**Kick-off: steered drive wheel for small AGVs**

Our dealers supply small builders of guided carts and pallet movers. These builders want one bolt-on module with a driven, steered wheel, so that they needn't develop their own. We expect to make 600 a year. It is a mid-priced product: cost matters, but so does a module that stays out of the workshop.

**The vehicle fixes**
- A 150 mm wheel, to match the castors.
- Drives for 550 W traction and 200 W steering at 48 V, and 24 V for auxiliaries.
- A mounting plate with a 126 mm opening and twelve M6 screws on a 144 mm circle. Its face is at most 215 mm above the floor.
- Batteries above that face. Apart from leads, nothing may stand more than 15 mm above it, and only inside the opening.
- Leads that arrive in the opening with their plugs fitted. The round plugs are 30 mm across, the widest other one 31 x 15 mm.

**Performance**
- Carries 400 kg, with a sideways push of 1,200 N in turns.
- Gives 42 Nm at the wheel continuously, and at least 35 m/min.
- Steers with 95 Nm, at 90 degrees a second or more, at least 120 degrees each way. A control fault must not wind up the leads.
- Knows its steering angle at switch-on.
- With power off, holds against a 1,500 N push along the floor. A person must be able to free it by hand.

**Room and mass**
- Turns inside a radius of 160 mm, with 20 mm of ground clearance beside the wheel.
- Weighs under 20 kg.

**Use and service**
- Two shifts a day on dusty indoor floors, with five years between overhauls. No grease on the floor.
- A 100 N tug on the leads must not reach their connections at the motors.
- A dealer can change the wheel and the brake with hand tools.

Processes and suppliers are open.

The designer's answer:

## What the floor and the drives ask

The weight is 4,000 N. Continuous pull is 42 Nm / 0.075 m = 560 N. The wheel's peak rating is 114 Nm, or 1,520 N at the floor.

Turning on the spot scrubs the tread. With friction of 0.7 and a 53 mm contact line, that takes 0.7 x 4,000 x 0.053 / 4 = 37 Nm, so 95 Nm leaves room for rough floors.

## Fitting two motors around one wheel

| Choice | Taken | Alternative | Why it loses |
|---|---|---|---|
| Traction motor | Lying on the axle | Upright over the wheel | 150 + 85.5 = 235.5 mm before any gearing; it would stand in the battery space |
| Wheel support | One leg, on the brake side | A leg on each side | A second 27.5 mm leg moves the motor's end to 153 mm and its corner to a 158 mm radius; 2 mm would be left |
| Steering motor | Hanging beside the wheel, turning with it | Standing on the vehicle | Motor and reducer are 130 mm long, and only 15 mm is free above the face |
| Leads | A loop that twists | Slip ring | Endless steering isn't needed, and the plugs must pass the same opening |

The motor's shaft enters the hub from one side. Gear housing and brake leave it on the other. The ends lie 125.5 and 119 mm from the wheel's mid-plane.

The steering unit fills the corner between wheel and brake, 102.75 mm from the steering axis. It clears the wheel core by 3.8 mm and the brake's dust band by 3.6 mm.

## 35 to 1 along the axle

The motor gives 1.75 Nm at 3,000 rpm. I allow 0.3 Nm for seals and grease, and 94 % efficiency. Reaching 42 Nm then needs a ratio of at least 42 / (1.45 x 0.94) = 31. Reaching 35 m/min allows at most 40. Two stages give 35:

- **First stage, 7 to 1:** sun 12, three planets 30, fixed ring 72, module 0.8.
- **Second stage, 5 to 1:** sun 18, three gears 36 on fixed pins, ring 90 cut in the wheel core, module 1.

The wheel gets 1.45 x 35 x 0.94 = 48 Nm and runs at 40 m/min.

The brake sits on the fast shaft, where 4 Nm is enough: 4 x 35 / 0.075 = 1,870 N at the floor. On the wheel itself it would need 112 Nm. The price is that the gears are in the braking path.

## Hanging the wheel from one leg

Two 85 x 110 x 13 bearings stand on either side of the second stage. Their centres are 31 mm apart, so the turning push loads each with 1,200 x 75 / 31 = 2.9 kN, which in one of them adds to its 2 kN of weight.

The leg's thinnest full-width section lies just above the gear housing's bore. Counting only 80 x 16.5 mm there, weight and side push bend it with 4,000 x 39 + 1,200 x 113 = 292 Nm, or about 80 MPa. Ductile iron yields at 250 MPa or more. The push reverses, swinging the stress by 37 MPa either side of the weight's 43 MPa; notched ductile iron endures a swing of about 110 MPa.

The polyurethane tread is 14.5 mm thick and bonded to the core. At the brake's 140 Nm the bond carries 140,000 / 60.5 / (π x 121 x 55) = 0.11 MPa.

## Steering on a toothed ring

The outer ring stays with the vehicle, and the pinion walks round it. Reaching 95 Nm from 0.64 Nm at 87 % efficiency needs 171 to 1; 90 degrees a second allows 200. A 50 to 1 reducer and 106 over 31 teeth give 171, and 105 degrees a second.

| Member | Needs, rated / peak | Gives |
|---|---|---|
| Reducer | 28 / 56 Nm | 40 / 64 Nm |
| Its front output bearing | 2.7 / 5.4 kN | 17.5 kN static |
| Pinion key | 89 / 178 MPa | 430 MPa yield |

The pinion pushes sideways with 95 / 0.0795 / cos 20° = 1.3 kN. That is why the reducer is ordered with tapered roller bearings.

Peak pull and side push together tilt the ring with about 350 Nm. With thirty 8 mm balls on a 117 mm circle, weight and tilt load the worst ball with (4,000 / 30 + 4 x 350 / (0.117 x 30)) / sin 45° = 750 N, before the horizontal forces' own share.

## Keeping the leads from winding up

Normal travel is 140 degrees each way. A cam trips a switch between 140 and 143, and meets a solid stop at 148. At peak torque the stop takes 190 / 0.070 = 2,700 N, which two 4 mm dowels carry at about 110 MPa.

Eight leads rise through a 40 mm grommet, and the plugs pass one at a time. Below it the bundle is tied to a post, so pull and twist end there. The loop above has an estimated 480 mm or more free: 140 degrees over 0.48 m is about 290 degrees a metre. The cables' makers must confirm that twist for five years, or the loop must grow.

The steering motor has an absolute encoder, kept alive by a back-up cell in the vehicle's drive. An inductive sensor reads the cam as a reference.

## Keeping grease in and dust out

Lip seals close both sides of the wheel, the coupling and the brake end. Their tracks are hardened. The two wheel seals run on pressed rings that can be changed. O-rings close the gear housing and the coupling's spline. The steering teeth run open: a guard or a dry lubricant must still be chosen.

## Pieces at 600 a year

That volume pays for a casting pattern, but hardly for dies. Round pieces are turned from bar or blanks.

| Pieces | Material | Process and what it asks |
|---|---|---|
| Bracket | Ductile iron | Sand cast, milled; draft and blends |
| Outer and inner ring | 42CrMo4 | Turned, raceways hardened and ground; outer ring hobbed |
| Loading plug | 42CrMo4 | Turned, groove milled |
| Wheel core, gear housing | 42CrMo4 | Turned, teeth broached right through |
| Tread | Polyurethane, casting grade | Cast on the core, turned true |
| Input shaft, carrier, planets, star gears, pinion | 16MnCr5 | Turned, hobbed, case hardened; necks for hob run-out |
| Motor flange, gear cover, coupling | C45 | Turned |
| Limit cam | C45 | Milled |
| Seal rings, planet pins | 100Cr6 | Turned, hardened, ground |
| Base plate; sensor holder | S355; S235 | Laser cut, then milled or drilled |
| Guide plate; wheel shim | 304; 301 | Laser cut |
| Cable anchor, guide spacers | 303 | Turned |

Motors, reducer, brake, bearings, seals, switches, sensor and plugs are bought.

## Building it around the plugs

The carrier with its planets enters the bracket from the brake's side. The wheel with its first bearing, and then the star gears, go on from the motor's side. The flange closes the hub with a picked shim. Gear housing, cover and brake follow from the other side, and the traction motor from its own.

The leads, with plugs on, are laid in the bracket's open channel. Base plate, slewing ring and cable guide then go down over the plugs.

For a new wheel, the leads are unplugged from the vehicle, the cable guide is lifted and the anchor's tie is cut, so that slack can be drawn down and the motor moved aside. Four M6 screws then free the motor and three M8 the flange. The wheel slides off with its bearings and star gears, and the old core can be cast again. The star gears reach 27 + 19 = 46 mm from the axle and the bearings' bores only 42.5 mm, so the gears must be in the wheel before its second bearing, which needs a press. Spare wheels therefore leave the works as a set, with both bearings, both seals and the star gears fitted, and with shims to pick from. A plastic plug with three pegs holds the gears until the star pins push it out. The set's 85 mm bores slide over the 84 mm posts and onto seats of 84.97 mm, so the dealer needs no press. Tolerances can still make that fit 0.008 mm tight, so the seat's upper limit must drop to 84.98 mm. The brake comes off with three M4 screws, once the cable guide is lifted and the ties round its lead are cut.

## Check against the brief

| Target | Verdict |
|---|---|
| 150 mm wheel; 550 W, 200 W; 48 and 24 V | Met |
| Chassis face at most 215 mm | Met: 191 mm |
| Opening 126, twelve M6 on 144 | Screws met; the spigot is drawn at 126 mm too, so its play must be set |
| At most 15 mm above the face | Met: 10 mm, at grommet and guide screws |
| Plugs through the opening | Met: 40 mm passage |
| 400 kg and 1,200 N sideways | Leg met by calculation; roof, ring screws, raceway and bearing life to be worked out, then tested |
| 42 Nm, 35 m/min | Met: 48 Nm with estimated drag, 40 m/min |
| 95 Nm, 90 degrees/s | Speed met: 105 degrees/s. 95 Nm not shown: no margin at an estimated 87 % efficiency, which has to be measured; if it is lower, the ratio must rise toward 200 |
| 120 degrees each way, leads protected | Travel met: 140, hard stop at 148 sized for peak torque; a hit at full speed to be checked against the reducer's 64 Nm and tested; cable twist unconfirmed |
| Angle at switch-on | Met, as long as the encoder's back-up cell lasts; 0.1 mA takes up to 4.4 Ah in five years, so its change date must be set |
| Hold 1,500 N, free by hand | Met: 1,870 N; lever on the brake |
| 160 mm radius | Met: 144 mm, at the steering motor's corner |
| 20 mm ground clearance | Met when new: 22 mm, under the bracket's round shield beside the wheel, and 21.2 mm loaded; the tread must be changed before it wears 1.2 mm |
| Under 20 kg | Estimated at 17 kg; to be weighed |
| Five years, no grease leaks | Gear and bearing life to be worked out for two shifts; seals to be tested |
| 100 N tug | To be tested |
| Wheel and brake changed with hand tools | Brake met; wheel needs no press once the seat's limit is lowered, as the spare set's 85 mm bores slide onto 84.97 mm seats. The set makes spare wheels dearer; sliding one onto the pins and picking its shim by hand have to be tried before release |
| Mid price | Not costed; quotes needed before release |

I accept these weak spots:

- A motor's leads have no plug at the motor, so changing a motor means lifting cable guide, slewing ring and base plate.
- Both motors need short shafts and the reducer a special output, so none is a plain stock item.

Two I don't accept. The roof clears the tread by only 2.8 mm at its tightest, so debris can rub there; it must be raised, and the face's height leaves room. And a broken gear would take the brake with it, and a loaded cart could run into someone. Before release, the cart needs a second spring-applied brake with hand release on another of its wheels, worked out for its loaded weight; that adds to the builder's cost. The model still lacks this second brake, and the plug that holds a spare wheel's star gears.

design.py (build123d, millimetres) builds the pieces and their assembly, and ends with product, the parts list, where each made piece names the folder of its shop programs. Its other words: bodies: what moves as one, the first standing still; joins: how the copies of a body hold; joints: a tree, each at 0 in the pose drawn; stops: copies that meet at the end of a range; couples: gears, screws, belts and cables; followers: pushed along until they touch; springs: their two ends; cables: drawn only; order: each copy with the way it comes from, and how far; show: about six seconds of the product at work; stands: false if it is held, hung or bolted down; mounted: what a wall, door or bench holds; planet: wheels on a carrier; part_of: the larger machine; carries: the load of its use; yearly: how many are made in a year; spec: the ratings, loads, sizes and flows of such a product; drives: what moves each axis; tools: tool points with their payload; unit: two parts of one bought reducer or screw; tolerances: datums, sizes and fits that matter, by piece. Part 1 of 4:

FILE: design.py
"""Horizontal steer-and-drive wheel module for an AGV: 150 mm wheel, 550 W traction, 200 W steering."""
import math
from functools import cache

from build123d import *


# Pieces on the axle are built along their z, measured from the wheel's mid-plane toward the brake.
# Pieces on the steering axis are built along their z, measured up from the deck, the bracket's top face.

# ---- Main sizes
WHEEL_D = 150
AXLE_H = WHEEL_D / 2
DECK = 84  # above the axle
EDGE = 0.5  # chamfer on edges and lead-ins
EDGE_BREAK = 0.3  # on cut edges that a hand meets
SEAT_FIT = 0.01  # turning shafts in bearings are m5
DOWEL_PRESS, DOWEL_PLAY = 0.02, 0.03  # a dowel is tight in one piece and slides in the other

# ---- Screws: pitch, clearance hole, head diameter, key
THREADS = {2: (0.4, 2.4, 3.8, 1.5), 3: (0.5, 3.4, 5.5, 2.5), 4: (0.7, 4.5, 7, 3), 5: (0.8, 5.5, 8.5, 4), 6: (1, 6.6, 10, 5), 8: (1.25, 9, 13, 6)}
DRILL_POINT, SPARE_PITCHES = 140, 3
# ---- Ball bearings: bore, outside, width
B6817, B6804, B6901, B6004, B6002, B6001, B608 = (85, 110, 13), (20, 32, 7), (12, 24, 6), (20, 42, 12), (15, 32, 9), (12, 28, 8), (8, 22, 7)
T32904 = (20, 37, 12)  # tapered rollers, C 13 kN, C0 17.5 kN
# ---- Circlips DIN 471 and DIN 472, and snap rings WR 20 and BR 32, by seat: groove diameter, thickness, groove width
# The standard's groove for a clip of 1 is 1.1 wide; the shop's blade is 1.3
SHAFT_CLIPS = {10: (9.6, 1, 1.3), 12: (11.5, 1, 1.3), 18: (17, 1.2, 1.3), 20: (19.2, 1.2, 1.3)}
BORE_CLIPS = {24: (25.2, 1.2, 1.3), 32: (33, 1.5, 1.6)}
SNAP_RING_B = {20: 1.75, 32: 2.3}
CORD, CORD_GROOVE_DEPTH, CORD_GROOVE_W = 1.5, 1.15, 2  # O-rings, squeezed 23 %
HOUSING_CORD_BORE, COVER_CORD_BORE, COUPLING_CORD_BORE = 63, 57, 10

# ---- Wheel
TREAD_W, TREAD_FACE_W, TREAD_CROWN, TREAD_EDGE_R = 55, 53, 0.6, 2
CORE_D, CORE_W = 121, 59
TREAD_BORE = CORE_D + 0.05  # over the film of bonding agent
HUB_GAP = 9  # half the room between the wheel bearings
CORE_SHOULDER_D, HUB_SHOULDER_D = 103, 91
SEAT_END = HUB_GAP + B6817[2]
HUB_SEAT_D, CORE_SEAT_D = B6817[0] - 0.03, B6817[1] - 0.03  # g6 (g7 on the bracket) under the rings that stand still, N7 round those that turn
WHEEL_SEAL = (100, 110, 5)
SHIM_T, SHIM_BORE = 0.5, 85.5
LAND_START, LAND_END = SEAT_END + SHIM_T, 28
SEAL_LEAD_ANGLE, LAND_LEAD, NOSE_LEAD = 30, 1.5, 0.8  # cones that open the seals' lips, and their depths
SEAL_RING_PRESS = 0.07
SHIELD_D = 106

# ---- Traction gearing, 35 to 1
PRESSURE_ANGLE = 20
M1, SUN1_Z, PLANET_Z, SHIFT1, BACKLASH1 = 0.8, 12, 30, 0.4, 0.05
RING1_Z, RING1_BORE, SUN1_TIP = SUN1_Z + 2 * PLANET_Z, 55.8, 11.6  # the sun is topped to a tip land of 0.4
PLANET_R, PLANET_ANGLES = M1 * (SUN1_Z + PLANET_Z) / 2, (0, 120, 240)
M2, SUN2_Z, STAR_Z, BACKLASH2 = 1, 18, 36, 0.06
RING2_Z, RING2_BORE = SUN2_Z + 2 * STAR_Z, 88.2
STAR_R, STAR_ANGLES = M2 * (SUN2_Z + STAR_Z) / 2, (90, 210, 330)
TRACTION_RATIO = (1 + RING1_Z / SUN1_Z) * RING2_Z / SUN2_Z
WASHER_T = 1
STAR_HALF, STAR_W = HUB_GAP - WASHER_T, 15.8
STAR_NEEDLE, STAR_WASHER_D, STAR_PIN_L, STAR_PIN_PLAY = (10, 14, 15), 24, 40, 0.1
PLANET_NEEDLE, PLANET_WASHER_D, PLANET_W, PLANET_PLAY = (6, 10, 9), 19, 9, 0.3
CUP_PRESS = 0.015  # the seats of the drawn cups are N6
PIN_HEAD_D, PIN_HEAD_T, PIN_PRESS = 12, 1.5, 0.03
CARRIER_BORE, CARRIER_D, CARRIER_NECK_D, CARRIER_SHOULDER_D, SUN2_TIP = 9, 46, 15.2, 23.5, 19.9
CARRIER_JOURNAL, CARRIER_BEARING, CARRIER_DISC, CARRIER_FACE = 18, 21, 30.5, 36.5
PLANET_START = CARRIER_FACE + WASHER_T
PIN_L = CARRIER_FACE - CARRIER_DISC + WASHER_T + PLANET_W + PLANET_PLAY
SHANK_D, SHAFT_D, SHAFT_COLLAR_D, BRAKE_SEAT_D = 6, 8, 14, 10
SHAFT_START, SHANK_START, SUN1_START, SUN1_END, SHAFT_COLLAR, SHAFT_BEARING, TRACK_START, TRACK_END, BRAKE_SEAT, SHAFT_END = -19, -6.5, 37, 47, 56, 57.5, 66, 71, 73, 93
DRIVE_SPLINE, DRIVE_SPLINE_D, DRIVE_SPLINE_BORE, DRIVE_SPLINE_ROOT = (0.5, 15, 0.1), 8.4, 7.1, 8.7  # involute: module, teeth, shift; it passes between the planets
BRAKE_KEY, BRAKE_KEY_L, BRAKE_KEY_DEPTH = 3, 12, 1.8  # DIN 6885
COUPLING_D, COUPLING_NOSE_D, COUPLING_RELIEF_D, COUPLING_RELIEF_W = 30, 20, 25.4, 3
COUPLING_START, COUPLING_STEP, COUPLING_END, COUPLING_SCREW_AT = -36, -17.5, -9, -29.5

# ---- Bracket; built with x along the axle and z up
LEG_IN, LEG_STEP, LEG_OUT = 31, 47.5, 58.5
LEG_R, LEG_TOP_HALF, LEG_FACE_HALF, LEG_DRAFT, LEG_FILLET = 43.4, 45.5, 39, 4, 3
HEAD_HALF, HEAD_UNDER, HEAD_CORNER, HEAD_END, HEAD_END_HALF = 51.5, 59.5, -29, -48, 32
ARCH_R, ARCH_DRAFT, ARCH_FILLET, ROOF, DRAFT = 78.8, 5, 2.5, 77.3, 1.2
CHANNEL_HALF, CHANNEL_SILL, CHANNEL_FLOOR, CHANNEL_FOOT, CHANNEL_CREST, CREST_R, BRIDGE_END = 11, 60, 83, 52, 33, 10, -22
POCKET_IN, POCKET_OUT, POCKET_TOP, POCKET_LOW_IN, POCKET_LOW_OUT, POCKET_DEPTH, POCKET_R = 15, 36, 79.5, 50, 39, 8, 3.5
SPIGOT_D, SPIGOT_H, SPIGOT_PLAY, SPIGOT_WALL, SPIGOT_POCKET_DEPTH, SPIGOT_POCKET_R = 82, 10, 0.08, 4, 7, 3.5
POST_D, STAR_POCKET_D, WEB_END, WEB_BORE = 84, 39, 30, 28.5
HUB_PILOT_D, HUB_PILOT_H, HUB_PILOT_PLAY, RIM_LEFT = 79, 3, 0.06, 0.3  # the flange's rim goes over the posts' ends
POST_SCREW_R, POST_SCREW_L, POST_ANGLES = 27.5, 30, (30, 150, 270)
DECK_DOWEL_D, DECK_DOWEL_L, DECK_DOWEL_IN, DECK_DOWEL_ANGLES = 5, 12, 7, (-45, 45)

# ---- Motor flange, gear housing and cover
MOTOR_FACE, BOSS_W, BOSS_R = -40, 76, 8
FLANGE_BORE, FLANGE_SCREW_SEAT, FLANGE_PIN_DEPTH = 34, -27.5, 11.5
COUPLING_SEAL, COUPLING_SEAL_AT, COUPLING_SEAL_LIP_D = (20, 30, 5), -15, 24
HOUSING_D, HOUSING_END, COVER_END = 84, 63.5, 74
HOUSING_PILOT_D, HOUSING_START, HOUSING_BORE, HOUSING_GROOVE, PILOT_PLAY = 66, 36.5, 60, 42, 0.1
COVER_PILOT_START, COVER_GROOVE, COVER_HUB_D, COVER_HUB_START, COVER_LIP_D = 57.5, 59.5, 34, 54.5, 13
SHAFT_SEAL, SHAFT_SEAL_END = (11, 22, 7), 72.5
COVER_PCD, COVER_SCREWS, COVER_SCREW_L, COVER_SCREW_SEAT, COVER_COUNTERBORE = 74, 6, 30, 69.5, 7.5

# ---- Servo motors, built along z from the mounting face: 80 and 60 frames
# They are ordered with shafts of 20 and 18 in place of the stock 35 and 30
TRACTION = dict(w=80, flange=7.5, frame=64, shield=73, length=85.5, pilot=70, pcd=90, screw=6, shaft=19, out=20, notch=14, stator=66, rotor=38, tooth=5.5, yoke=3,
                front=B6004, rear=B6001, block=(32, 36, 11.5), cables=(8, 6.5), key=(6, 14, 3.5))
STEERING = dict(w=60, flange=6, frame=53, shield=61, length=72, pilot=50, pcd=70, screw=4, shaft=14, out=18, notch=9.5, stator=52, rotor=28, tooth=4, yoke=2.5,
                front=B6002, rear=B608, block=(20, 30, 10), cables=(7, 6), key=None)
MOTOR_PILOT_H, UNIT_PLAY, MOTOR_WALL, MOTOR_SLOTS, MOTOR_KEY_AT, BLOCK_BEVEL = 3, 0.04, 2, 12, 11.5, 4
TOOTH_TIP, SLOT_MOUTH = 1, 2
RIB_FIRST, RIB_PITCH, RIB_COUNT, RIB_W, RIB_DEPTH = 14.5, 1.2, 8, 0.6, 0.3

# ---- Brake, size 06: three M4 on 72
BRAKE_PCD, BRAKE_ANGLES, BRAKE_SCREW_SEAT, BRAKE_SCREW_L = 72, (90, 210, 330), 106, 40
DISC_D, DISC_T, LINING_BORE, ARMATURE_T, AIR_GAP, SLEEVE_D = 60, 6, 40, 4.5, 0.3, 8
ARMATURE_START = COVER_END + DISC_T
MAGNET_START, MAGNET_RIM, MAGNET_END, MAGNET_FACE_D, MAGNET_BORE = ARMATURE_START + ARMATURE_T + AIR_GAP, 104.5, 108, 62, 25
MAGNET_FLAT, MAGNET_LEDGE, MAGNET_RIBS, MAGNET_RIB_DEPTH, MAGNET_BOSS_D, MAGNET_BOSS_END = 35, 89, 24, 0.6, 54, 111.5
COIL_IN, COIL_OUT, COIL_END = 47, 63, 99
BRAKE_SPRING_D, BRAKE_SPRING_WIRE, BRAKE_SPRING_R, BRAKE_SPRING_ANGLES = 6, 1, 18, (45, 135, 225, 315)
HUB_START, HUB_L, SPLINE_IN, SPLINE_OUT, SPLINES = 76, 14, 19, 22, 16
ADJUSTER_D, ADJUSTER_NECK_D, ADJUSTER_BORE, ADJUSTER_START, ADJUSTER_HEAD, ADJUSTER_END, NOTCH_W, NOTCH_DEPTH = 52.5, 46, 22, 102, 115, 119, 6, 3
BAND_D, BAND_START, BAND_END = 94, 71.5, 87.5
PIVOT_AT, PIVOT_D, PIVOT_HEAD_D, LEVER_SWING = 99, 4, 7.5, 10
STIRRUP_D, STIRRUP_R, STIRRUP_AT, FOOT_Y, FOOT_W, FOOT_T, FOOT_LOW, FOOT_HIGH = 6.4, 50, 91.5, 38.7, 9, 6.6, -6.5, 17
ROD_D, ROD_NUT_D, ROD_NUT_TOP, KNOB_D, KNOB_START, KNOB_END = 7, 9.5, 57, 9.5, 93, 109
CLIP_START, CLIP_END, CLIP_HALF, CLIP_OUT, CLIP_T = 90.5, 107, 9, 43.5, 1
PULL_AT, PULL_D, PULL_HEAD_D, RETURN_AT, RETURN_D = 4.5, 3, 5, -4, 3.6
RATING_PLATE_AT, RATING_PLATE_ARC, RATING_PLATE_START, RATING_PLATE_END, RATING_PLATE_T = 197, 36, 92, 103, 0.3
OUTLET_AT, OUTLET_R, OUTLET_ANGLE, BRAKE_CABLE_D = 94, 46, 245, 5

# ---- Slewing ring and steering gear
PLATE_T = 6
M3, RING_Z, PINION_Z, BACKLASH3 = 1.5, 106, 31, 0.1
TEETH_LOW, TEETH_HIGH, RING_FACE, RING_FACE_D = 12, 29.5, 32, 154
RING_SPIGOT_D, RING_SPIGOT_TOP, RING_COLLAR_D, RING_COLLAR_LOW, RING_BORE = 126, 35.5, 130, 7.5, 118
CHASSIS_PCD, CHASSIS_HOLES, CHASSIS_DEPTH = 144, 12, 12
INNER_D, INNER_TOP, INNER_PCD, INNER_SCREW_SEAT, INNER_COUNTERBORE = 116, 33, 96, 25, 11
INNER_ANGLES = [22.5 + 45 * k for k in range(8)]
PLATE_SCREW_ANGLES = [a for a in INNER_ANGLES if abs(a - 180) < 45]  # these two end in the base plate
DECK_SCREW_ANGLES = [a for a in INNER_ANGLES if a not in PLATE_SCREW_ANGLES]
BALL_D, BALLS, BALL_R, RACE_Z, RACE_R, RACE_OFFSET = 8, 30, (INNER_D + RING_BORE) / 4, 20.5, 4.2, 0.12
BALL_SPACER_D, BALL_SPACER_L = 7, 4
RING_SEAL_ZS, RING_SEAL_W, RING_SEAL_D = (10, 29), 2, 112
PLUG_D, PLUG_IN, PLUG_OUT, PLUG_GROOVE_R, PLUG_PIN_D, PLUG_PIN_L = 10, 41.5, 57.5, 4.3, 4, 20
PLUG_PIN_DEPTH, KNOCK_OUT_D = PLUG_PIN_L + 1, 3
GREASE_D, NIPPLE_L = 3, 6
CAM_IN, CAM_OUT, CAM_HALF, CAM_LOW, CAM_RAMP, CAM_RAMP_ANGLE, CAM_SCREW_ANGLE, CAM_SCREW_SEAT, CAM_AT = 67.5, 77, 15, 2, 4, 6, 6, 26.5, 150
CAM_DOWEL_D, CAM_DOWEL_L, CAM_DOWEL_IN, CAM_DOWEL_ROOM, CAM_DOWEL_ANGLE = 4, 12, 6, 7, 10.5
GUIDE_PCD, GUIDE_T, GUIDE_CORNER_R, GUIDE_WAIST, GUIDE_HOLE, SPACER_D, SPACER_T = 92, 2, 7, 35, 50, 9, 2
GUIDE_LOW = INNER_TOP + SPACER_T
GROMMET_D, GROMMET_BORE, GROMMET_LIP, GROMMET_BARB = 62, 40, 5, 1.5
STEER_R, STEER_ANGLE, STEER_TRAVEL = M3 * (RING_Z + PINION_Z) / 2, 52, 140
PINION_LOW, PINION_HUB_D, PINION_RECESS_D, PINION_FLOOR = 7, 32, 28, 27.5
PINION_PLAY = 0.02  # H7 on g6
# Reducer, 60 frame, built along z from its output face: pilot 42, four M5 on 52, and a shaft of 18 g6 with key 6 and a circlip groove, as ordered
REDUCER_D, REDUCER_FRONT, REDUCER_BODY, REDUCER_L, REDUCER_RATIOS = 60, 16, 44, 58, (10, 5)
REDUCER_PILOT, REDUCER_PCD, REDUCER_SHAFT, REDUCER_OUT, REDUCER_KEY, REDUCER_KEY_L, REDUCER_KEY_DEPTH = 42, 52, 18, 30.5, 6, 20, 3.5
REDUCER_PILOT_H, REDUCER_THREAD, PINION_KEY_AT = 6, 10, (PINION_LOW + PINION_FLOOR) / 2
REDUCER_RING_D, REDUCER_BORE, REDUCER_STAGES, REDUCER_PLANET_WS = 50, 44, (-38, -30), (4, 6)
REAR_CUP, FRONT_CUP, CUP_RIB_D, CONE_SHOULDER_D = -8, -7, 33, 25  # the output bearings stand back to back on a rib
COLLAR_D, COLLAR_NECK_D, COLLAR_START, COLLAR_END, COLLAR_SLIT, COLLAR_SCREW_R, COLLAR_SCREW_SEAT = 32, 24, -54, -46, 1, 11, 4
STEERING_RATIO = math.prod(REDUCER_RATIOS) * RING_Z / PINION_Z

# ---- Base plate and sensors; angles of the wings are measured from the reducer's
PLATE_D, EAR_R, NECK_HALF, WING_HALF, WING_IN, WING_OUT, WING_STEP, WING_T, PLATE_CORNER_R = 132, 32, 17, 41, 79.5, 107, 24, 3.5, 3
NECK_ROOT_R = CAM_IN - PLATE_D / 2  # ends where the cam meets the neck
CABLE_NOTCH = 51
SWITCH_ANGLE, SWITCH_R, SWITCH_L, SWITCH_H, SWITCH_T, SWITCH_HOLES, SWITCH_HOLE_AT = 34, 82.5, 19.8, 13, 6.4, 9.5, 7.5
ROLLER_D, ROLLER_AT, ROLLER_STAND, SWITCH_PIVOT_AT, SWITCH_SWING = 4.8, 7.5, 6.5, -7.5, 14
TIE_SLOT_R, TIE_SLOT_AT, TIE_SLOT_L, TIE_SLOT_W = 99.5, 16, 7, 3
HOME_ANGLE, HOME_R, HOME_GAP, HOME_L, HOME_D, HOLDER_T, HOLDER_W, HOLDER_IN, HOLDER_SCREW_R, HOLDER_SCREW_HALF = 138, 72, 1.5, 20, 8, 5, 18, 57, 61, 5

# ---- Harness
TIE_W, TIE_T, TIE_HEAD, BUNDLE_D, LEAD_D, SENSOR_CABLE_D, WIRE_D, SLEEVE_L = 3.6, 1, (5.5, 4.5, 5.5), 21, 2.5, 3, 1.5, 13
ANCHOR_AT, ANCHOR_D, ANCHOR_WAIST_D, ANCHOR_H, ANCHOR_TIE_AT, ANCHOR_GROOVE_W, ANCHOR_THREAD, ANCHOR_BOSS_D = (0, -15.5), 11, 9, 18, 14.5, 4, 8.5, 14
SP21_L, SP21_BODY_D, SP21_NUT_D, SP21_NOSE_D, SP21_GLAND_L, SP21_COLLAR_L, SP21_NUT_AT, SP21_NUT_L = 63, 23.5, 29.5, 20, 17, 3, 41, 15

LOW, HIGH = (Align.CENTER, Align.CENTER, Align.MIN), (Align.CENTER, Align.CENTER, Align.MAX)


# ======== Sketches and features that many pieces use

def polar(r, angle):
    return r * math.cos(math.radians(angle)), r * math.sin(math.radians(angle))


def slope(angle):
    return math.tan(math.radians(angle))


def round_places(r, angles, z=0):
    return [(*polar(r, a), z) for a in angles]


def corners(rows):
    """(diameter, z[, chamfer]) rows as (radius, z) points, with the chamfers cut."""
    points, out = [Vector(d / 2, z) for d, z, *_ in rows], []
    for k, (p, row) in enumerate(zip(points, rows)):
        out += [p + (q - p).normalized() * row[2] for q in (points[k - 1], points[(k + 1) % len(rows)])] if len(row) > 2 else [p]
    return [(p.X, p.Y) for p in out]


def half_section(rows):
    with BuildSketch(Plane.XZ) as sketch:
        with BuildLine():
            Polyline(*corners(rows), close=True)
        make_face()
    return sketch.sketch


def ring_section(bore, outside, start, end):
    return half_section([(bore, start), (outside, start), (outside, end), (bore, end)])


def point_length(d):
    return d / 2 / math.tan(math.radians(DRILL_POINT / 2))


def tap_drill(d):
    return round(d - THREADS[d][0] + 0.001, 1)


def drilled_depth(d, thread, spare):
    return thread + spare * THREADS[d][0]


@cache
def tapped(d, thread, blind=True, spare=SPARE_PITCHES):
    """A tapped hole from z = 0 down, with a chamfered mouth; a blind one is drilled some spare pitches deeper."""
    core, deep = tap_drill(d), drilled_depth(d, thread, spare)
    end = [(core, -thread), (core, -deep), (0, -deep - point_length(core))] if blind else [(0, -thread)]
    with BuildPart() as hole:
        revolve(half_section([(0, 0), (d + 0.4, 0), (d, -0.2), (d, -thread), *end]), Axis.Z)
    return hole.part


@cache
def reamed(d, depth, blind=True):
    """A reamed hole from z = 0 down, with a lead-in."""
    end = [(d - 0.2, -depth), (d - 0.2, -depth - 1), (0, -depth - 1 - point_length(d - 0.2))] if blind else [(0, -depth)]
    with BuildPart() as hole:
        revolve(half_section([(0, 0), (d + 0.6, 0), (d, -0.3), (d, -depth), *end]), Axis.Z)
    return hole.part


def faces_at(part, axis, at):
    """The flat faces that lie square to an axis, so far along it."""
    return part.faces().filter_by(axis).filter_by_position(axis, at - 0.01, at + 0.01)


def upward(places):
    """Places for holes that are drilled from the low end of a piece."""
    return [Location(p, (180, 0, 0)) for p in places]


def tooth_half(m, z, shift, backlash, r):
    """Half the angle that an involute tooth fills at radius r, in degrees."""
    alpha = math.radians(PRESSURE_ANGLE)
    at = math.acos(min(m * z / 2 * math.cos(alpha) / r, 1))
    return math.degrees((math.pi / 2 + 2 * shift * math.tan(alpha) - backlash / m) / z + math.tan(alpha) - alpha - math.tan(at) + at)


def tip_d(m, z, shift=0):
    return m * (z + 2 + 2 * shift)


def tooth_gaps(m, z, shift, backlash, at):
    """The gaps of a hobbed spur gear at height at; a tooth stands on +x."""
    root, tip = m * (z / 2 - 1.25 + shift), tip_d(m, z, shift) / 2 + 0.05
    start = max(root + 0.3 * m, m * z / 2 * math.cos(math.radians(PRESSURE_ANGLE)))
    left, right = ([polar(r, side * (180 / z - tooth_half(m, z, shift, backlash, r))) for r in (start, 0.6 * start + 0.4 * tip, tip)] for side in (1, -1))
    with BuildSketch() as gap:
        with BuildLine():
            ThreePointArc(right[0], (root, 0), left[0])
            ThreePointArc(*left)
            Polyline(left[2], (tip + m, 0), right[2])
            ThreePointArc(*right)
        make_face()
    with BuildSketch(Plane.XY.offset(at)) as gaps:
        with PolarLocations(0, z, start_angle=180 / z):
            add(gap.sketch)
    return gaps.sketch


def inner_gap(m, z, shift, backlash, bore, root_d=None):
    """One flank of a gap in a ring gear, as (radius, angle) from inside the bore to the root; a spline gives its root's diameter."""
    inner, root = bore / 2 - 0.05, root_d / 2 if root_d else m * (z / 2 + 1.25 + shift)
    return [(r, tooth_half(m, z, shift, -backlash, r)) for r in (inner, (inner + root) / 2, root)]


def inner_gaps(m, z, shift, backlash, bore, at, root_d=None):
    """The gaps of a broached ring gear at height at; a gap lies on +x."""
    left, right = ([polar(r, side * a) for r, a in inner_gap(m, z, shift, backlash, bore, root_d)] for side in (1, -1))
    with BuildSketch() as gap:
        with BuildLine():
            ThreePointArc(*left)
            Line(left[2], right[2])
            ThreePointArc(*right)
            Line(right[0], left[0])
        make_face()
    with BuildSketch(Plane.XY.offset(at)) as gaps:
        with PolarLocations(0, z):
            add(gap.sketch)
    return gaps.sketch


def meshing(z_fixed, z, toward):
    """The turn of a gear that stands in direction toward from a gear with a tooth on +x."""
    return (toward + 180 + (z_fixed * toward - 180) / z) % (360 / z)


def race_arcs(side):
    """The gothic arch of a raceway as two three-point arcs from the top down; side is 1 in the outer ring, -1 in the inner."""
    centre, land = BALL_R - side * RACE_OFFSET, (RING_BORE if side > 0 else INNER_D) / 2
    first, last = math.degrees(math.acos(abs(land - centre) / RACE_R)), math.degrees(math.asin(RACE_OFFSET / RACE_R))
    upper = [(centre + side * x, RACE_Z - RACE_OFFSET + y) for x, y in (polar(RACE_R, a) for a in (first, 45, last))]
    return upper, [(r, 2 * RACE_Z - z) for r, z in upper[::-1]]


def race_section(side):
    upper, lower = race_arcs(side)
    with BuildSketch(Plane.XZ) as sketch:
        with BuildLine():
            ThreePointArc(*upper)
            ThreePointArc(*lower)
            Polyline(lower[2], (BALL_R, lower[2][1]), (BALL_R, upper[0][1]), upper[0])
        make_face()
    return sketch.sketch


# ======== Slewing ring

OUTER_RING = [(RING_BORE, RING_COLLAR_LOW, EDGE), (RING_COLLAR_D, RING_COLLAR_LOW, EDGE), (RING_COLLAR_D, TEETH_LOW), (tip_d(M3, RING_Z), TEETH_LOW, 0.8),
              (tip_d(M3, RING_Z), TEETH_HIGH, 0.8), (RING_FACE_D, TEETH_HIGH), (RING_FACE_D, RING_FACE, EDGE), (RING_SPIGOT_D, RING_FACE),
              (RING_SPIGOT_D, RING_SPIGOT_TOP, EDGE), (RING_BORE, RING_SPIGOT_TOP, 0.8)]
CHASSIS_ANGLES = [(k + 0.5) * 360 / CHASSIS_HOLES for k in range(CHASSIS_HOLES)]
CAM_SCREW_ANGLES = [CAM_AT - CAM_SCREW_ANGLE, CAM_AT + CAM_SCREW_ANGLE]
CAM_DOWEL_ANGLES = [CAM_AT - CAM_DOWEL_ANGLE, CAM_AT + CAM_DOWEL_ANGLE]


def make_outer_ring():
    """Stays with the chassis: spigot 126, twelve M6 on 144. The ends of its teeth are deburred in a vibratory trough."""
    with BuildPart() as ring:
        revolve(half_section(OUTER_RING), Axis.Z)
        revolve(race_section(1), Axis.Z, mode=Mode.SUBTRACT)
        with Locations(round_places(CHASSIS_PCD / 2, CHASSIS_ANGLES, RING_FACE)):
            add(tapped(6, CHASSIS_DEPTH), mode=Mode.SUBTRACT)
        with Locations(round_places(CHASSIS_PCD / 2, CAM_SCREW_ANGLES, RING_FACE)):
            CounterBoreHole(THREADS[4][1] / 2, COVER_COUNTERBORE / 2, RING_FACE - CAM_SCREW_SEAT)
        with Locations(upward(round_places(CHASSIS_PCD / 2, CAM_DOWEL_ANGLES, TEETH_LOW))):
            add(reamed(CAM_DOWEL_D - DOWEL_PRESS, CAM_DOWEL_IN), mode=Mode.SUBTRACT)
        extrude(tooth_gaps(M3, RING_Z, 0, BACKLASH3, TEETH_LOW - 1), TEETH_HIGH - TEETH_LOW + 2, mode=Mode.SUBTRACT)
    return ring.part


INNER_RING = [(SPIGOT_D, PLATE_T, 0.8), (INNER_D, PLATE_T, EDGE), (INNER_D, INNER_TOP, EDGE), (SPIGOT_D, INNER_TOP, EDGE)]
GUIDE_ANGLES, GUIDE_THREAD = (45, 135, 225, 315), 10


def make_inner_ring():
    with BuildPart() as ring:
        revolve(half_section(INNER_RING), Axis.Z)
        revolve(race_section(-1), Axis.Z, mode=Mode.SUBTRACT)
        for z in RING_SEAL_ZS:
            revolve(ring_section(RING_SEAL_D, RING_BORE, z, z + RING_SEAL_W), Axis.Z, mode=Mode.SUBTRACT)
        with Locations(round_places(INNER_PCD / 2, INNER_ANGLES, INNER_TOP)):
            CounterBoreHole(THREADS[6][1] / 2, INNER_COUNTERBORE / 2, INNER_TOP - INNER_SCREW_SEAT)
            CounterSinkHole(THREADS[6][1] / 2, INNER_COUNTERBORE / 2 + EDGE_BREAK, counter_sink_angle=90)
        with Locations(round_places(GUIDE_PCD / 2, GUIDE_ANGLES, INNER_TOP)):
            add(tapped(5, GUIDE_THREAD), mode=Mode.SUBTRACT)
        # Grease way from the nipple to the raceway
        with Locations((INNER_PCD / 2, 0, INNER_TOP)):
            add(tapped(6, NIPPLE_L + 1), mode=Mode.SUBTRACT)
            Cylinder(GREASE_D / 2, INNER_TOP - RACE_Z + GREASE_D, align=HIGH, mode=Mode.SUBTRACT)
        with Locations(Plane.YZ.offset(INNER_PCD / 2) * Pos(0, RACE_Z)):
            Cylinder(GREASE_D / 2, INNER_D, align=LOW, mode=Mode.SUBTRACT)
        # Loading hole for the balls
        with Locations(Plane.YZ * Pos(0, RACE_Z)):
            Cylinder(PLUG_D / 2, INNER_D, align=HIGH, mode=Mode.SUBTRACT)
        # The plug's pin stands on a shoulder, and is driven out from below through a smaller hole
        with Locations((-INNER_PCD / 2, 0, INNER_TOP)):
            add(reamed(PLUG_PIN_D - DOWEL_PRESS, PLUG_PIN_DEPTH), mode=Mode.SUBTRACT)
            Hole(KNOCK_OUT_D / 2)
    return ring.part


LOADING_PLUG = [(0, PLUG_IN), (PLUG_D - 0.04, PLUG_IN, EDGE), (PLUG_D - 0.04, PLUG_OUT, 0.3), (0, PLUG_OUT)]


def make_loading_plug():
    """Its z runs outward from the steering axis; its groove lies 0.3 below the raceway, so that no ball loads it."""
    with BuildPart() as plug:
        revolve(half_section(LOADING_PLUG), Axis.Z)
        with Locations((0, 0, BALL_R - 0.1)):
            Cylinder(PLUG_GROOVE_R, 2 * PLUG_D, rotation=(0, 90, 0), mode=Mode.SUBTRACT)
        with Locations((0, 0, INNER_PCD / 2)):
            Cylinder((PLUG_PIN_D + DOWEL_PLAY) / 2, 2 * PLUG_D, rotation=(90, 0, 0), mode=Mode.SUBTRACT)
    return plug.part


def cam_outline():
    with BuildSketch() as sketch:
        with BuildLine():
            ThreePointArc(polar(CAM_IN, -CAM_HALF), (CAM_IN, 0), polar(CAM_IN, CAM_HALF))
            ThreePointArc(polar(CAM_OUT, CAM_RAMP_ANGLE - CAM_HALF), (CAM_OUT, 0), polar(CAM_OUT, CAM_HALF - CAM_RAMP_ANGLE))
            for side in (1, -1):
                Polyline(polar(CAM_IN, side * CAM_HALF), polar(CAM_OUT - CAM_RAMP, side * CAM_HALF), polar(CAM_OUT, side * (CAM_HALF - CAM_RAMP_ANGLE)))
        make_face()
    return sketch.sketch


def make_limit_cam():
    """Its ramps trip a limit switch between 140 and 143 degrees and hold it pressed by 3; at 148 its end meets the base plate's neck.
    Two hardened dowels take that blow (108 MPa of shear at 190 Nm) and keep the home edge in place."""
    with BuildPart() as cam:
        extrude(cam_outline(), TEETH_LOW - CAM_LOW, dir=(0, 0, 1))
        with Locations(round_places(CHASSIS_PCD / 2, (-CAM_SCREW_ANGLE, CAM_SCREW_ANGLE), TEETH_LOW - CAM_LOW)):
            add(tapped(4, TEETH_LOW, blind=False), mode=Mode.SUBTRACT)
        with Locations(round_places(CHASSIS_PCD / 2, (-CAM_DOWEL_ANGLE, CAM_DOWEL_ANGLE), TEETH_LOW - CAM_LOW)):
            add(reamed(CAM_DOWEL_D + DOWEL_PLAY, CAM_DOWEL_ROOM), mode=Mode.SUBTRACT)
    return cam.part


def guide_outline():
    """Four round corners joined by hollow sides."""
    corner = GUIDE_PCD / 2 / math.sqrt(2)
    rise = corner + GUIDE_CORNER_R - GUIDE_WAIST
    side_r = (corner ** 2 + rise ** 2) / (2 * rise) - GUIDE_CORNER_R
    centre = Vector(GUIDE_WAIST + side_r, 0)
    touch = centre + (Vector(corner, corner) - centre).normalized() * side_r
    with BuildSketch() as sketch:
        with BuildLine():
            for turn in (0, 90, 180, 270):
                a, b, c, d, e = (Vector(p).rotate(Axis.Z, turn) for p in ((touch.X, -touch.Y), (GUIDE_WAIST, 0), touch, polar(GUIDE_PCD / 2 + GUIDE_CORNER_R, 45), (touch.Y, touch.X)))
                ThreePointArc(a, b, c)
                ThreePointArc(c, d, e)
        make_face()
    return sketch.sketch


def make_guide_plate():
    with BuildPart() as plate:
        extrude(guide_outline(), GUIDE_T, dir=(0, 0, 1))
        Hole(GUIDE_HOLE / 2)
        with Locations(round_places(GUIDE_PCD / 2, GUIDE_ANGLES)):
            Hole(THREADS[5][1] / 2)
    return plate.part


GUIDE_SPACER = [(THREADS[5][1], 0), (SPACER_D, 0), (SPACER_D, SPACER_T), (THREADS[5][1], SPACER_T)]


def make_guide_spacer():
    with BuildPart() as spacer:
        revolve(half_section(GUIDE_SPACER), Axis.Z)
    return spacer.part


ANCHOR_GROOVE = (ANCHOR_TIE_AT - ANCHOR_GROOVE_W / 2, ANCHOR_TIE_AT + ANCHOR_GROOVE_W / 2)
CABLE_ANCHOR = [(THREADS[4][1], 0), (ANCHOR_D, 0), (ANCHOR_D, ANCHOR_H, 0.3), (THREADS[4][1], ANCHOR_H)]


def make_cable_anchor():
    """Stands on the spigot, under the grommet. The harness is tied to its waist, so that pull and twist end there"""
    with BuildPart() as anchor:
        revolve(half_section(CABLE_ANCHOR), Axis.Z)
        revolve(ring_section(ANCHOR_WAIST_D, ANCHOR_D, *ANCHOR_GROOVE), Axis.Z, mode=Mode.SUBTRACT)
    return anchor.part


# ======== Base plate and steering gear

STEER_AT = polar(STEER_R, STEER_ANGLE)
REDUCER_SCREWS = [(STEER_AT[0] + x, STEER_AT[1] + y) for x, y, _ in round_places(REDUCER_PCD / 2, (0, 90, 180, 270))]
SWITCH_PLACES = [Rot(0, 0, STEER_ANGLE + side * SWITCH_ANGLE) * Pos(SWITCH_R, 0, WING_T + SWITCH_T / 2) * Rot(90 + 90 * side, 0, 0) for side in (-1, 1)]
SWITCH_SCREWS = [tuple((place * Pos(SWITCH_HOLE_AT, y * SWITCH_HOLES / 2)).position)[:2] for place in SWITCH_PLACES for y in (-1, 1)]
WING_END = Rot(0, 0, STEER_ANGLE - WING_HALF) * Pos(TIE_SLOT_R, 0)
TIE_SLOT = WING_END * Pos(0, TIE_SLOT_AT)
HOLDER_SCREWS = [tuple(Vector(HOLDER_SCREW_R, y * HOLDER_SCREW_HALF).rotate(Axis.Z, HOME_ANGLE))[:2] for y in (-1, 1)]


def plate_outline():
    """A disc, a neck that is the hard stop, an ear for the reducer and a wing for each limit switch."""
    tip, ear = Vector(polar(WING_OUT, WING_HALF)), Vector(STEER_R, 0)
    touch = ear + Vector(polar(EAR_R, math.degrees(math.atan2(tip.Y, tip.X - STEER_R) - math.acos(EAR_R / (tip - ear).length))))
    with BuildSketch() as sketch:
        with BuildLine():
            ThreePointArc(polar(PLATE_D / 2, NECK_HALF), (-PLATE_D / 2, 0), polar(PLATE_D / 2, -NECK_HALF))
            ThreePointArc(touch, (STEER_R + EAR_R, 0), (touch.X, -touch.Y))
            for side in (1, -1):
                Line(polar(PLATE_D / 2, side * NECK_HALF), polar(WING_IN, side * NECK_HALF))
                ThreePointArc(*(polar(WING_IN, side * a) for a in (NECK_HALF, SWITCH_ANGLE, WING_HALF)))
                Polyline(polar(WING_IN, side * WING_HALF), (tip.X, side * tip.Y), (touch.X, side * touch.Y))
        make_face()
        pair = lambda r, angle: [v for v in sketch.vertices() if math.dist((v.X, abs(v.Y)), polar(r, angle)) < 0.01]
        fillet(pair(WING_IN, WING_HALF) + pair(WING_OUT, WING_HALF) + pair(WING_IN, NECK_HALF), PLATE_CORNER_R)
        fillet(pair(PLATE_D / 2, NECK_HALF), NECK_ROOT_R)
    return sketch.sketch.rotate(Axis.Z, STEER_ANGLE)


def plate_window(bore):
    """The pilot bore with its two cable notches."""
    with BuildSketch() as sketch:
        Circle(bore / 2)
        RectangleRounded(2 * CABLE_NOTCH, 2 * CHANNEL_HALF, PLATE_CORNER_R)
    return sketch.sketch


def wing_steps():
    with BuildSketch() as sketch:
        for side in (1, -1):
            with BuildLine():
                near, far = (STEER_ANGLE + side * a for a in (WING_STEP, WING_HALF + 3))
                Polyline(polar(WING_IN - 3, near), polar(WING_OUT + 8, near), polar(WING_OUT + 8, far), polar(WING_IN - 3, far), close=True)
            make_face()
    return sketch.sketch


def make_base_plate():
    with BuildPart() as plate:
        extrude(plate_outline(), PLATE_T, dir=(0, 0, 1))
        extrude(plate_window(SPIGOT_D), PLATE_T, mode=Mode.SUBTRACT)
        extrude(Pos(0, 0, WING_T) * wing_steps(), PLATE_T, dir=(0, 0, 1), mode=Mode.SUBTRACT)
        with Locations(STEER_AT):
            Hole(REDUCER_PILOT / 2)
        with Locations(REDUCER_SCREWS):
            Hole(THREADS[5][1] / 2)
        with Locations(round_places(INNER_PCD / 2, DECK_SCREW_ANGLES)):
            Hole(THREADS[6][1] / 2)
        with Locations(round_places(INNER_PCD / 2, PLATE_SCREW_ANGLES, PLATE_T)):
            add(tapped(6, PLATE_T, blind=False), mode=Mode.SUBTRACT)
        with Locations(round_places(INNER_PCD / 2, DECK_DOWEL_ANGLES, PLATE_T)):
            add(reamed(DECK_DOWEL_D + DOWEL_PLAY, PLATE_T, blind=False), mode=Mode.SUBTRACT)
        with Locations([(*p, PLATE_T) for p in HOLDER_SCREWS]):
            add(tapped(3, PLATE_T, blind=False), mode=Mode.SUBTRACT)
        with Locations([(*p, WING_T) for p in SWITCH_SCREWS]):
            add(tapped(2, WING_T, blind=False), mode=Mode.SUBTRACT)
        with BuildSketch():
            with Locations(TIE_SLOT):
                SlotOverall(TIE_SLOT_L, TIE_SLOT_W)
        extrude(amount=PLATE_T, mode=Mode.SUBTRACT)
    return plate.part


def holder_outline():
    with BuildSketch() as sketch:
        with Locations((HOLDER_IN - HOME_R, 0)):
            RectangleRounded(HOME_R - HOLDER_IN + HOLDER_W / 2, HOLDER_W, PLATE_CORNER_R, align=(Align.MIN, Align.CENTER))
    return sketch.sketch


def make_sensor_holder():
    """Tapped M8 x 1 for the home sensor"""
    with BuildPart() as holder:
        extrude(holder_outline(), HOLDER_T)
        Hole(HOME_D / 2)
        with Locations([(HOLDER_SCREW_R - HOME_R, y * HOLDER_SCREW_HALF) for y in (-1, 1)]):
            Hole(THREADS[3][1] / 2)
    return holder.part


PINION_BORE = REDUCER_SHAFT
PINION = [(PINION_BORE, PINION_LOW, EDGE), (PINION_HUB_D, PINION_LOW, EDGE), (PINION_HUB_D, TEETH_LOW), (tip_d(M3, PINION_Z), TEETH_LOW, 0.8),
          (tip_d(M3, PINION_Z), TEETH_HIGH, 0.8), (PINION_RECESS_D, TEETH_HIGH, EDGE), (PINION_RECESS_D, PINION_FLOOR), (PINION_BORE, PINION_FLOOR)]
PINION_KEYWAY = REDUCER_SHAFT / 2 + 2.8  # DIN 6885


def make_steering_pinion():
    """Slides onto the reducer's shaft, so that no assembly force reaches the reducer's bearings, and stands between its nut and a circlip.
    The key bears 89 MPa at the rated 28 Nm and 178 at peak, against a yield of 430."""
    with BuildPart() as pinion:
        revolve(half_section(PINION), Axis.Z)
        Box(PINION_KEYWAY, REDUCER_KEY, TEETH_HIGH, align=(Align.MIN, Align.CENTER, Align.MIN), mode=Mode.SUBTRACT)
        extrude(tooth_gaps(M3, PINION_Z, 0, BACKLASH3, TEETH_LOW - 1), TEETH_HIGH - TEETH_LOW + 2, mode=Mode.SUBTRACT)
    return pinion.part


# ======== Bracket

def leg_section(x, top):
    """Round below the axle, widening a little toward the head."""
    less = (x - LEG_IN) * slope(LEG_DRAFT)
    lean = math.degrees(math.atan2(LEG_TOP_HALF - LEG_R, HEAD_UNDER))
    y, z = polar(LEG_R - less, -lean)
    wide = y + (top - z) * slope(lean)
    with BuildSketch(Plane.YZ.offset(x)) as sketch:
        with BuildLine():
            ThreePointArc((-y, z), (0, less - LEG_R), (y, z))
            Polyline((y, z), (wide, top), (-wide, top), (-y, z))
        make_face()
    return sketch.sketch


def ledge_section(side, x):
    """The blend between the leg's side and the head's underside."""
    y, z = LEG_TOP_HALF - (x - LEG_IN) * slope(LEG_DRAFT) - 0.15, HEAD_UNDER + (x - LEG_IN) * slope(DRAFT) + 0.05
    inner = LEG_FILLET * (1 - math.sqrt(0.5))
    with BuildSketch(Plane.YZ.offset(x)) as sketch:
        with BuildLine():
            ThreePointArc((side * y, z - LEG_FILLET), (side * (y + inner), z - inner), (side * (y + LEG_FILLET), z))
            Polyline([(side * (y + a), z + b) for a, b in ((LEG_FILLET, 0), (LEG_FILLET, 1), (-1, 1), (-1, -LEG_FILLET), (0, -LEG_FILLET))])
        make_face()
    return sketch.sketch


def pocket_section(side, depth):
    with BuildSketch(Plane.YZ.offset(LEG_OUT - depth)) as sketch:
        with BuildLine():
            Polyline(*[(side * y, z) for y, z in ((POCKET_IN, POCKET_LOW_IN), (POCKET_OUT, POCKET_LOW_OUT), (POCKET_OUT, POCKET_TOP), (POCKET_IN, POCKET_TOP))][::side], close=True)
        make_face()
        fillet(sketch.vertices(), POCKET_R)
    return sketch.sketch


def channel_section(x, floor, start, top):
    half = CHANNEL_HALF + abs(x - start) * slope(DRAFT)
    with BuildSketch(Plane.YZ.offset(x)) as sketch:
        with Locations((0, floor)):
            Rectangle(2 * half, top - floor, align=(Align.CENTER, Align.MIN))
    return sketch.sketch


def cable_ways(top):
    """The ramp that leads the cables up from the leg's face, and the gap between the prongs on the motor's side."""
    with BuildPart() as ways:
        loft([channel_section(CHANNEL_CREST, CHANNEL_FLOOR, CHANNEL_CREST, top), channel_section(CHANNEL_FOOT, CHANNEL_SILL + 0.5, CHANNEL_CREST, top),
              channel_section(LEG_OUT + 1, CHANNEL_SILL, CHANNEL_CREST, top)], ruled=True)
        loft([channel_section(x, HEAD_UNDER, BRIDGE_END, top) for x in (BRIDGE_END, HEAD_END - 1)])
    return ways.part


RAMP_ANGLE = math.degrees(math.atan2(CHANNEL_FLOOR - CHANNEL_SILL - 0.5, CHANNEL_FOOT - CHANNEL_CREST))
CREST_CENTRE = Vector(CHANNEL_CREST - CREST_R * slope(RAMP_ANGLE / 2), CHANNEL_FLOOR - CREST_R)


def crest_section():
    """What is taken off the ramp's crest, so that the cables pass a round"""
    arc = [CREST_CENTRE + polar(CREST_R, 90 - a) for a in (0, RAMP_ANGLE / 2, RAMP_ANGLE)]
    with BuildSketch(Plane.XZ) as sketch:
        with BuildLine():
            ThreePointArc(*arc)
            Polyline(arc[2], arc[2] + (CREST_R / 2, CREST_R / 2), arc[0] + (0, CREST_R / 2), arc[0])
        make_face()
    return sketch.sketch


def head_outline():
    corner_half = HEAD_HALF - (LEG_IN - HEAD_CORNER) * slope(DRAFT)
    plan = [(LEG_OUT, LEG_FACE_HALF), (LEG_IN, HEAD_HALF), (HEAD_CORNER, corner_half), (HEAD_END, HEAD_END_HALF)]
    with BuildSketch() as sketch:
        Polygon(*plan, *[(x, -y) for x, y in plan[::-1]], align=None)
    return sketch.sketch


def bracket_casting(top):
    """Leg, head and dust shield as they leave the sand, up to height top. The mould parts at the leg's inner face."""
    reach = LEG_IN - HEAD_END + 1
    with BuildPart() as arch:  # the room for the wheel
        with Locations(Plane.YZ.offset(LEG_IN - reach)):
            Cone(ARCH_R + reach * slope(ARCH_DRAFT), ARCH_R, reach, align=LOW, rotation=(0, 0, -90))
        split(bisect_by=Plane((LEG_IN, 0, ROOF), z_dir=(slope(DRAFT), 0, 1)), keep=Keep.BOTTOM)
        fillet(arch.faces().sort_by(Axis.X)[-1].edges(), ARCH_FILLET)
    with BuildPart() as foot:  # the leg's blend into the shield
        loft([leg_section(x, HEAD_UNDER) for x in (LEG_IN, LEG_STEP)])
        with Locations((LEG_IN, 0, HEAD_UNDER)):
            Box(LEG_IN - LAND_END, WHEEL_D, WHEEL_D, align=(Align.MAX, Align.CENTER, Align.MAX))
        fillet([e for e in foot.edges() if abs(e.center().X - LEG_IN) < 0.01 and abs(e.center().Y) < HEAD_HALF and -HEAD_HALF < e.center().Z < HEAD_UNDER - 1], LEG_FILLET)
        with Locations(Plane.YZ.offset(LAND_END)):
            Cylinder(SHIELD_D / 2, LEG_IN - LAND_END + LEG_FILLET, align=LOW, rotation=(0, 0, -90), mode=Mode.INTERSECT)
    with BuildPart() as casting:
        loft([leg_section(x, top) for x in (LEG_IN, LEG_OUT)])
        with BuildSketch(Plane.XZ):
            Polygon((HEAD_END, HEAD_UNDER), (LEG_IN, HEAD_UNDER), (LEG_OUT, HEAD_UNDER + (LEG_OUT - LEG_IN) * slope(DRAFT)), (LEG_OUT, top), (HEAD_END, top), align=None)
        extrude(amount=HEAD_HALF + 1, both=True)
        for side in (1, -1):
            loft([ledge_section(side, x) for x in (LEG_IN, LEG_OUT)])
        extrude(head_outline(), WHEEL_D, both=True, mode=Mode.INTERSECT)
        add(arch.part, mode=Mode.SUBTRACT)
        add(foot.part)
        for side in (1, -1):
            extrude(pocket_section(side, 0), POCKET_DEPTH, dir=(-1, 0, 0), taper=3, mode=Mode.SUBTRACT)
        fillet([e for f in casting.faces().filter_by(Plane.YZ) if abs(f.center().X - LEG_OUT + POCKET_DEPTH) < 0.01 for e in f.edges()], 2)
        fillet([e for w in casting.faces().sort_by(Axis.X)[-1].inner_wires() for e in w.edges()], 1)
        add(cable_ways(top + 1), mode=Mode.SUBTRACT)
    return casting.part


CARRIER_SEAT_END = CARRIER_BEARING + B6804[2]
RIM_END, POST_END_D = HUB_PILOT_H - HUB_GAP, HUB_PILOT_D - HUB_PILOT_PLAY
POST_STEP = RIM_END + 0.5
HORN_BORE, SEAT_RIM_D = HOUSING_D + 0.4, 2 * (LEG_R - (LEG_STEP - LEG_IN) * slope(LEG_DRAFT))
HUB = [(0, LAND_END), (HUB_SHOULDER_D, LAND_END), (HUB_SHOULDER_D, SEAT_END, EDGE), (HUB_SEAT_D, SEAT_END), (HUB_SEAT_D, HUB_GAP + EDGE), (POST_D, HUB_GAP),
       (POST_D, POST_STEP, EDGE), (POST_END_D, POST_STEP), (POST_END_D, -HUB_GAP, EDGE), (0, -HUB_GAP)]
HUB_BORE = [(0, -HUB_GAP), (B6804[1], -HUB_GAP), (B6804[1], CARRIER_BEARING - BORE_CLIPS[32][2]), (BORE_CLIPS[32][0], CARRIER_BEARING - BORE_CLIPS[32][2]),
            (BORE_CLIPS[32][0], CARRIER_BEARING), (B6804[1], CARRIER_BEARING), (B6804[1], CARRIER_SEAT_END), (WEB_BORE, CARRIER_SEAT_END), (WEB_BORE, WEB_END),
            (HOUSING_PILOT_D, WEB_END), (HOUSING_PILOT_D, LEG_STEP - 0.8), (HOUSING_PILOT_D + 1.6, LEG_STEP), (HORN_BORE, LEG_STEP), (HORN_BORE, LEG_OUT - EDGE), (HORN_BORE + 2 * EDGE, LEG_OUT), (0, LEG_OUT)]
COVER_ANGLES = [k * 360 / COVER_SCREWS for k in range(COVER_SCREWS)]
HORN_LOW, POST_THREAD, COVER_THREAD, DECK_THREAD = 7, 14, 9.5, 12
STAR_ROOM_D, STAR_MOUTH_W = 38, 34  # between the posts, whose horns end blunt
TIP_RELIEF_W, TIP_RELIEF_DEPTH = 7, 1.5  # in the prongs, under the short ring screws


def star_room():
    """Three pockets for the star gears, open to the rim and to the middle"""
    with BuildSketch() as sketch:
        Circle(STAR_ROOM_D / 2)
        with Locations(round_places(STAR_R, STAR_ANGLES)):
            Circle(STAR_POCKET_D / 2)
        with PolarLocations(STAR_R, len(STAR_ANGLES), start_angle=STAR_ANGLES[0]):
            Rectangle(STAR_POCKET_D / 2, STAR_MOUTH_W, align=(Align.MIN, Align.CENTER))
    return sketch.sketch


def spigot_pockets():
    """Four lightening pockets in the spigot"""
    with BuildSketch() as sketch:
        Circle(SPIGOT_D / 2 - SPIGOT_WALL)
        Rectangle(SPIGOT_D, 2 * (CHANNEL_HALF + SPIGOT_WALL), mode=Mode.SUBTRACT)
        Rectangle(SPIGOT_WALL, SPIGOT_D, mode=Mode.SUBTRACT)
        with Locations(ANCHOR_AT):
            Circle(ANCHOR_BOSS_D / 2, mode=Mode.SUBTRACT)
        fillet(sketch.vertices(), SPIGOT_POCKET_R)
    return sketch.sketch

def make_bracket():
    with BuildPart() as hub:
        revolve(half_section(HUB), Axis.Z)
    with BuildPart() as bores:
        revolve(half_section(HUB_BORE), Axis.Z)
        extrude(star_room(), HUB_GAP, both=True)
        with Locations(upward(round_places(STAR_R, STAR_ANGLES, HUB_GAP))):
            add(reamed(STAR_NEEDLE[0] - DOWEL_PRESS, STAR_PIN_L / 2 - HUB_GAP))
        with Locations(upward(round_places(POST_SCREW_R, POST_ANGLES, -HUB_GAP))):
            add(tapped(8, POST_THREAD))
        with Locations(round_places(COVER_PCD / 2, COVER_ANGLES, LEG_STEP)):
            add(tapped(4, COVER_THREAD))
        revolve(half_section([(SEAT_RIM_D - 2 * EDGE, LEG_STEP), (SEAT_RIM_D + 2 * EDGE, LEG_STEP - 2 * EDGE), (SEAT_RIM_D + 2 * EDGE, LEG_STEP)]).rotate(Axis.Z, 180), Axis.Z, 180)  # breaks the seat's lower rim
    with BuildPart() as spigot:
        revolve(ring_section(0, SPIGOT_D - SPIGOT_PLAY, DECK, DECK + SPIGOT_H), Axis.Z)
        extrude(Pos(0, 0, DECK + SPIGOT_H) * spigot_pockets(), -SPIGOT_POCKET_DEPTH, mode=Mode.SUBTRACT)
        add(cable_ways(DECK + SPIGOT_H + 1), mode=Mode.SUBTRACT)
    with BuildPart() as bracket:
        add(bracket_casting(DECK))
        chamfer([e for e in faces_at(bracket, Axis.Z, DECK).edges() if abs(e.center().Y) > CHANNEL_HALF + 1], EDGE)
        add(spigot.part)
        with Locations((0, 0, CHANNEL_FLOOR)):
            Box(SPIGOT_D, 2 * CHANNEL_HALF, SPIGOT_D, align=LOW, mode=Mode.SUBTRACT)
        extrude(crest_section(), CHANNEL_HALF, both=True, mode=Mode.SUBTRACT)
        chamfer(faces_at(bracket, Axis.Z, DECK + SPIGOT_H).edges(), EDGE)
        with Locations((*ANCHOR_AT, DECK + SPIGOT_H)):
            add(tapped(4, ANCHOR_THREAD), mode=Mode.SUBTRACT)
        with BuildSketch(Plane.XZ):  # the horns end at 45 degrees, with a land
            Polygon((LEG_STEP, HORN_LOW), (LEG_STEP, -WHEEL_D), (WHEEL_D, -WHEEL_D), (WHEEL_D, HORN_LOW + WHEEL_D - LEG_STEP), align=None)
        extrude(amount=WHEEL_D, both=True, mode=Mode.SUBTRACT)
        with Locations(Plane.YZ):
            add(hub.part)
            add(bores.part, mode=Mode.SUBTRACT)
        for x, y, z in round_places(INNER_PCD / 2, DECK_SCREW_ANGLES, DECK):
            with Locations((x, y, z)):
                add(tapped(6, DECK_THREAD) if x > LEG_IN else tapped(6, DECK - HEAD_UNDER, blind=False), mode=Mode.SUBTRACT)
        with BuildSketch(Plane.XY.offset(DECK)):
            with Locations([(x - TIP_RELIEF_W / 2, y) for x, y, _ in round_places(INNER_PCD / 2, PLATE_SCREW_ANGLES)]):
                SlotCenterToCenter(TIP_RELIEF_W, TIP_RELIEF_W)
        extrude(amount=-TIP_RELIEF_DEPTH, mode=Mode.SUBTRACT)
        with Locations(round_places(INNER_PCD / 2, DECK_DOWEL_ANGLES, DECK)):
            add(reamed(DECK_DOWEL_D - DOWEL_PRESS, DECK_DOWEL_IN), mode=Mode.SUBTRACT)
    return bracket.part


# ======== Wheel and traction gearing

PILOT_FLOOR = MOTOR_FACE + MOTOR_PILOT_H + 0.5
MOTOR_FLANGE = [(TRACTION["pilot"], MOTOR_FACE, EDGE), (SHIELD_D, MOTOR_FACE), (SHIELD_D, -LAND_END, EDGE_BREAK), (HUB_SHOULDER_D, -LAND_END), (HUB_SHOULDER_D, -LAND_START, EDGE), (HUB_SEAT_D, -LAND_START),
                (HUB_SEAT_D, -HUB_GAP - EDGE), (POST_D, -HUB_GAP), (POST_D, RIM_END, EDGE), (HUB_PILOT_D, RIM_END, EDGE), (HUB_PILOT_D, -HUB_GAP),
                (COUPLING_SEAL[1], -HUB_GAP, EDGE), (COUPLING_SEAL[1], COUPLING_SEAL_AT), (COUPLING_SEAL_LIP_D, COUPLING_SEAL_AT), (COUPLING_SEAL_LIP_D, COUPLING_SEAL_AT - 1.5),
                (FLANGE_BORE, COUPLING_SEAL_AT - 1.5), (FLANGE_BORE, PILOT_FLOOR, EDGE), (TRACTION["pilot"], PILOT_FLOOR)]
CORNER_ANGLES, POST_COUNTERBORE = (45, 135, 225, 315), 14
MOTOR_SCREW_L, MOTOR_THREAD, MOTOR_SPARE_PITCHES = 14, 8, 2  # cut with a bottoming tap; the holes end short of the seal ring's seat


def boss_outline():
    with BuildSketch() as sketch:
        RectangleRounded(BOSS_W, BOSS_W, BOSS_R)
    return sketch.sketch


def make_motor_flange():
    """Closes the hub and carries the second wheel bearing. Takes an 80 frame motor: pilot 70, four M6 on 90.
    Its rim centres it on the posts, and is open at each star gear; the star pins only clock it."""
    with BuildPart() as flange:
        revolve(half_section(MOTOR_FLANGE), Axis.Z)
        with BuildSketch(Plane.XY.offset(MOTOR_FACE)):
            Circle(SHIELD_D)
            add(boss_outline(), mode=Mode.SUBTRACT)
        extrude(amount=-MOTOR_FACE - CORE_W / 2, mode=Mode.SUBTRACT)
        chamfer([e for z in (MOTOR_FACE, -CORE_W / 2) for face in faces_at(flange, Axis.Z, z) for e in face.outer_wire().edges()], EDGE_BREAK)
        with Locations(upward(round_places(TRACTION["pcd"] / 2, CORNER_ANGLES, MOTOR_FACE))):
            add(tapped(6, MOTOR_THREAD, spare=MOTOR_SPARE_PITCHES), mode=Mode.SUBTRACT)
        with Locations(upward(round_places(POST_SCREW_R, POST_ANGLES, PILOT_FLOOR))):
            CounterBoreHole(THREADS[8][1] / 2, POST_COUNTERBORE / 2, FLANGE_SCREW_SEAT - PILOT_FLOOR)
        with BuildSketch(Plane.XY.offset(RIM_LEFT - HUB_GAP)):
            with PolarLocations(STAR_R, len(STAR_ANGLES), start_angle=STAR_ANGLES[0]):
                Rectangle(STAR_POCKET_D, STAR_POCKET_D)
        extrude(amount=HUB_PILOT_H, mode=Mode.SUBTRACT)
        with Locations(round_places(STAR_R, STAR_ANGLES, -HUB_GAP)):
            add(reamed(STAR_NEEDLE[0] + STAR_PIN_PLAY, FLANGE_PIN_DEPTH), mode=Mode.SUBTRACT)
    return flange.part
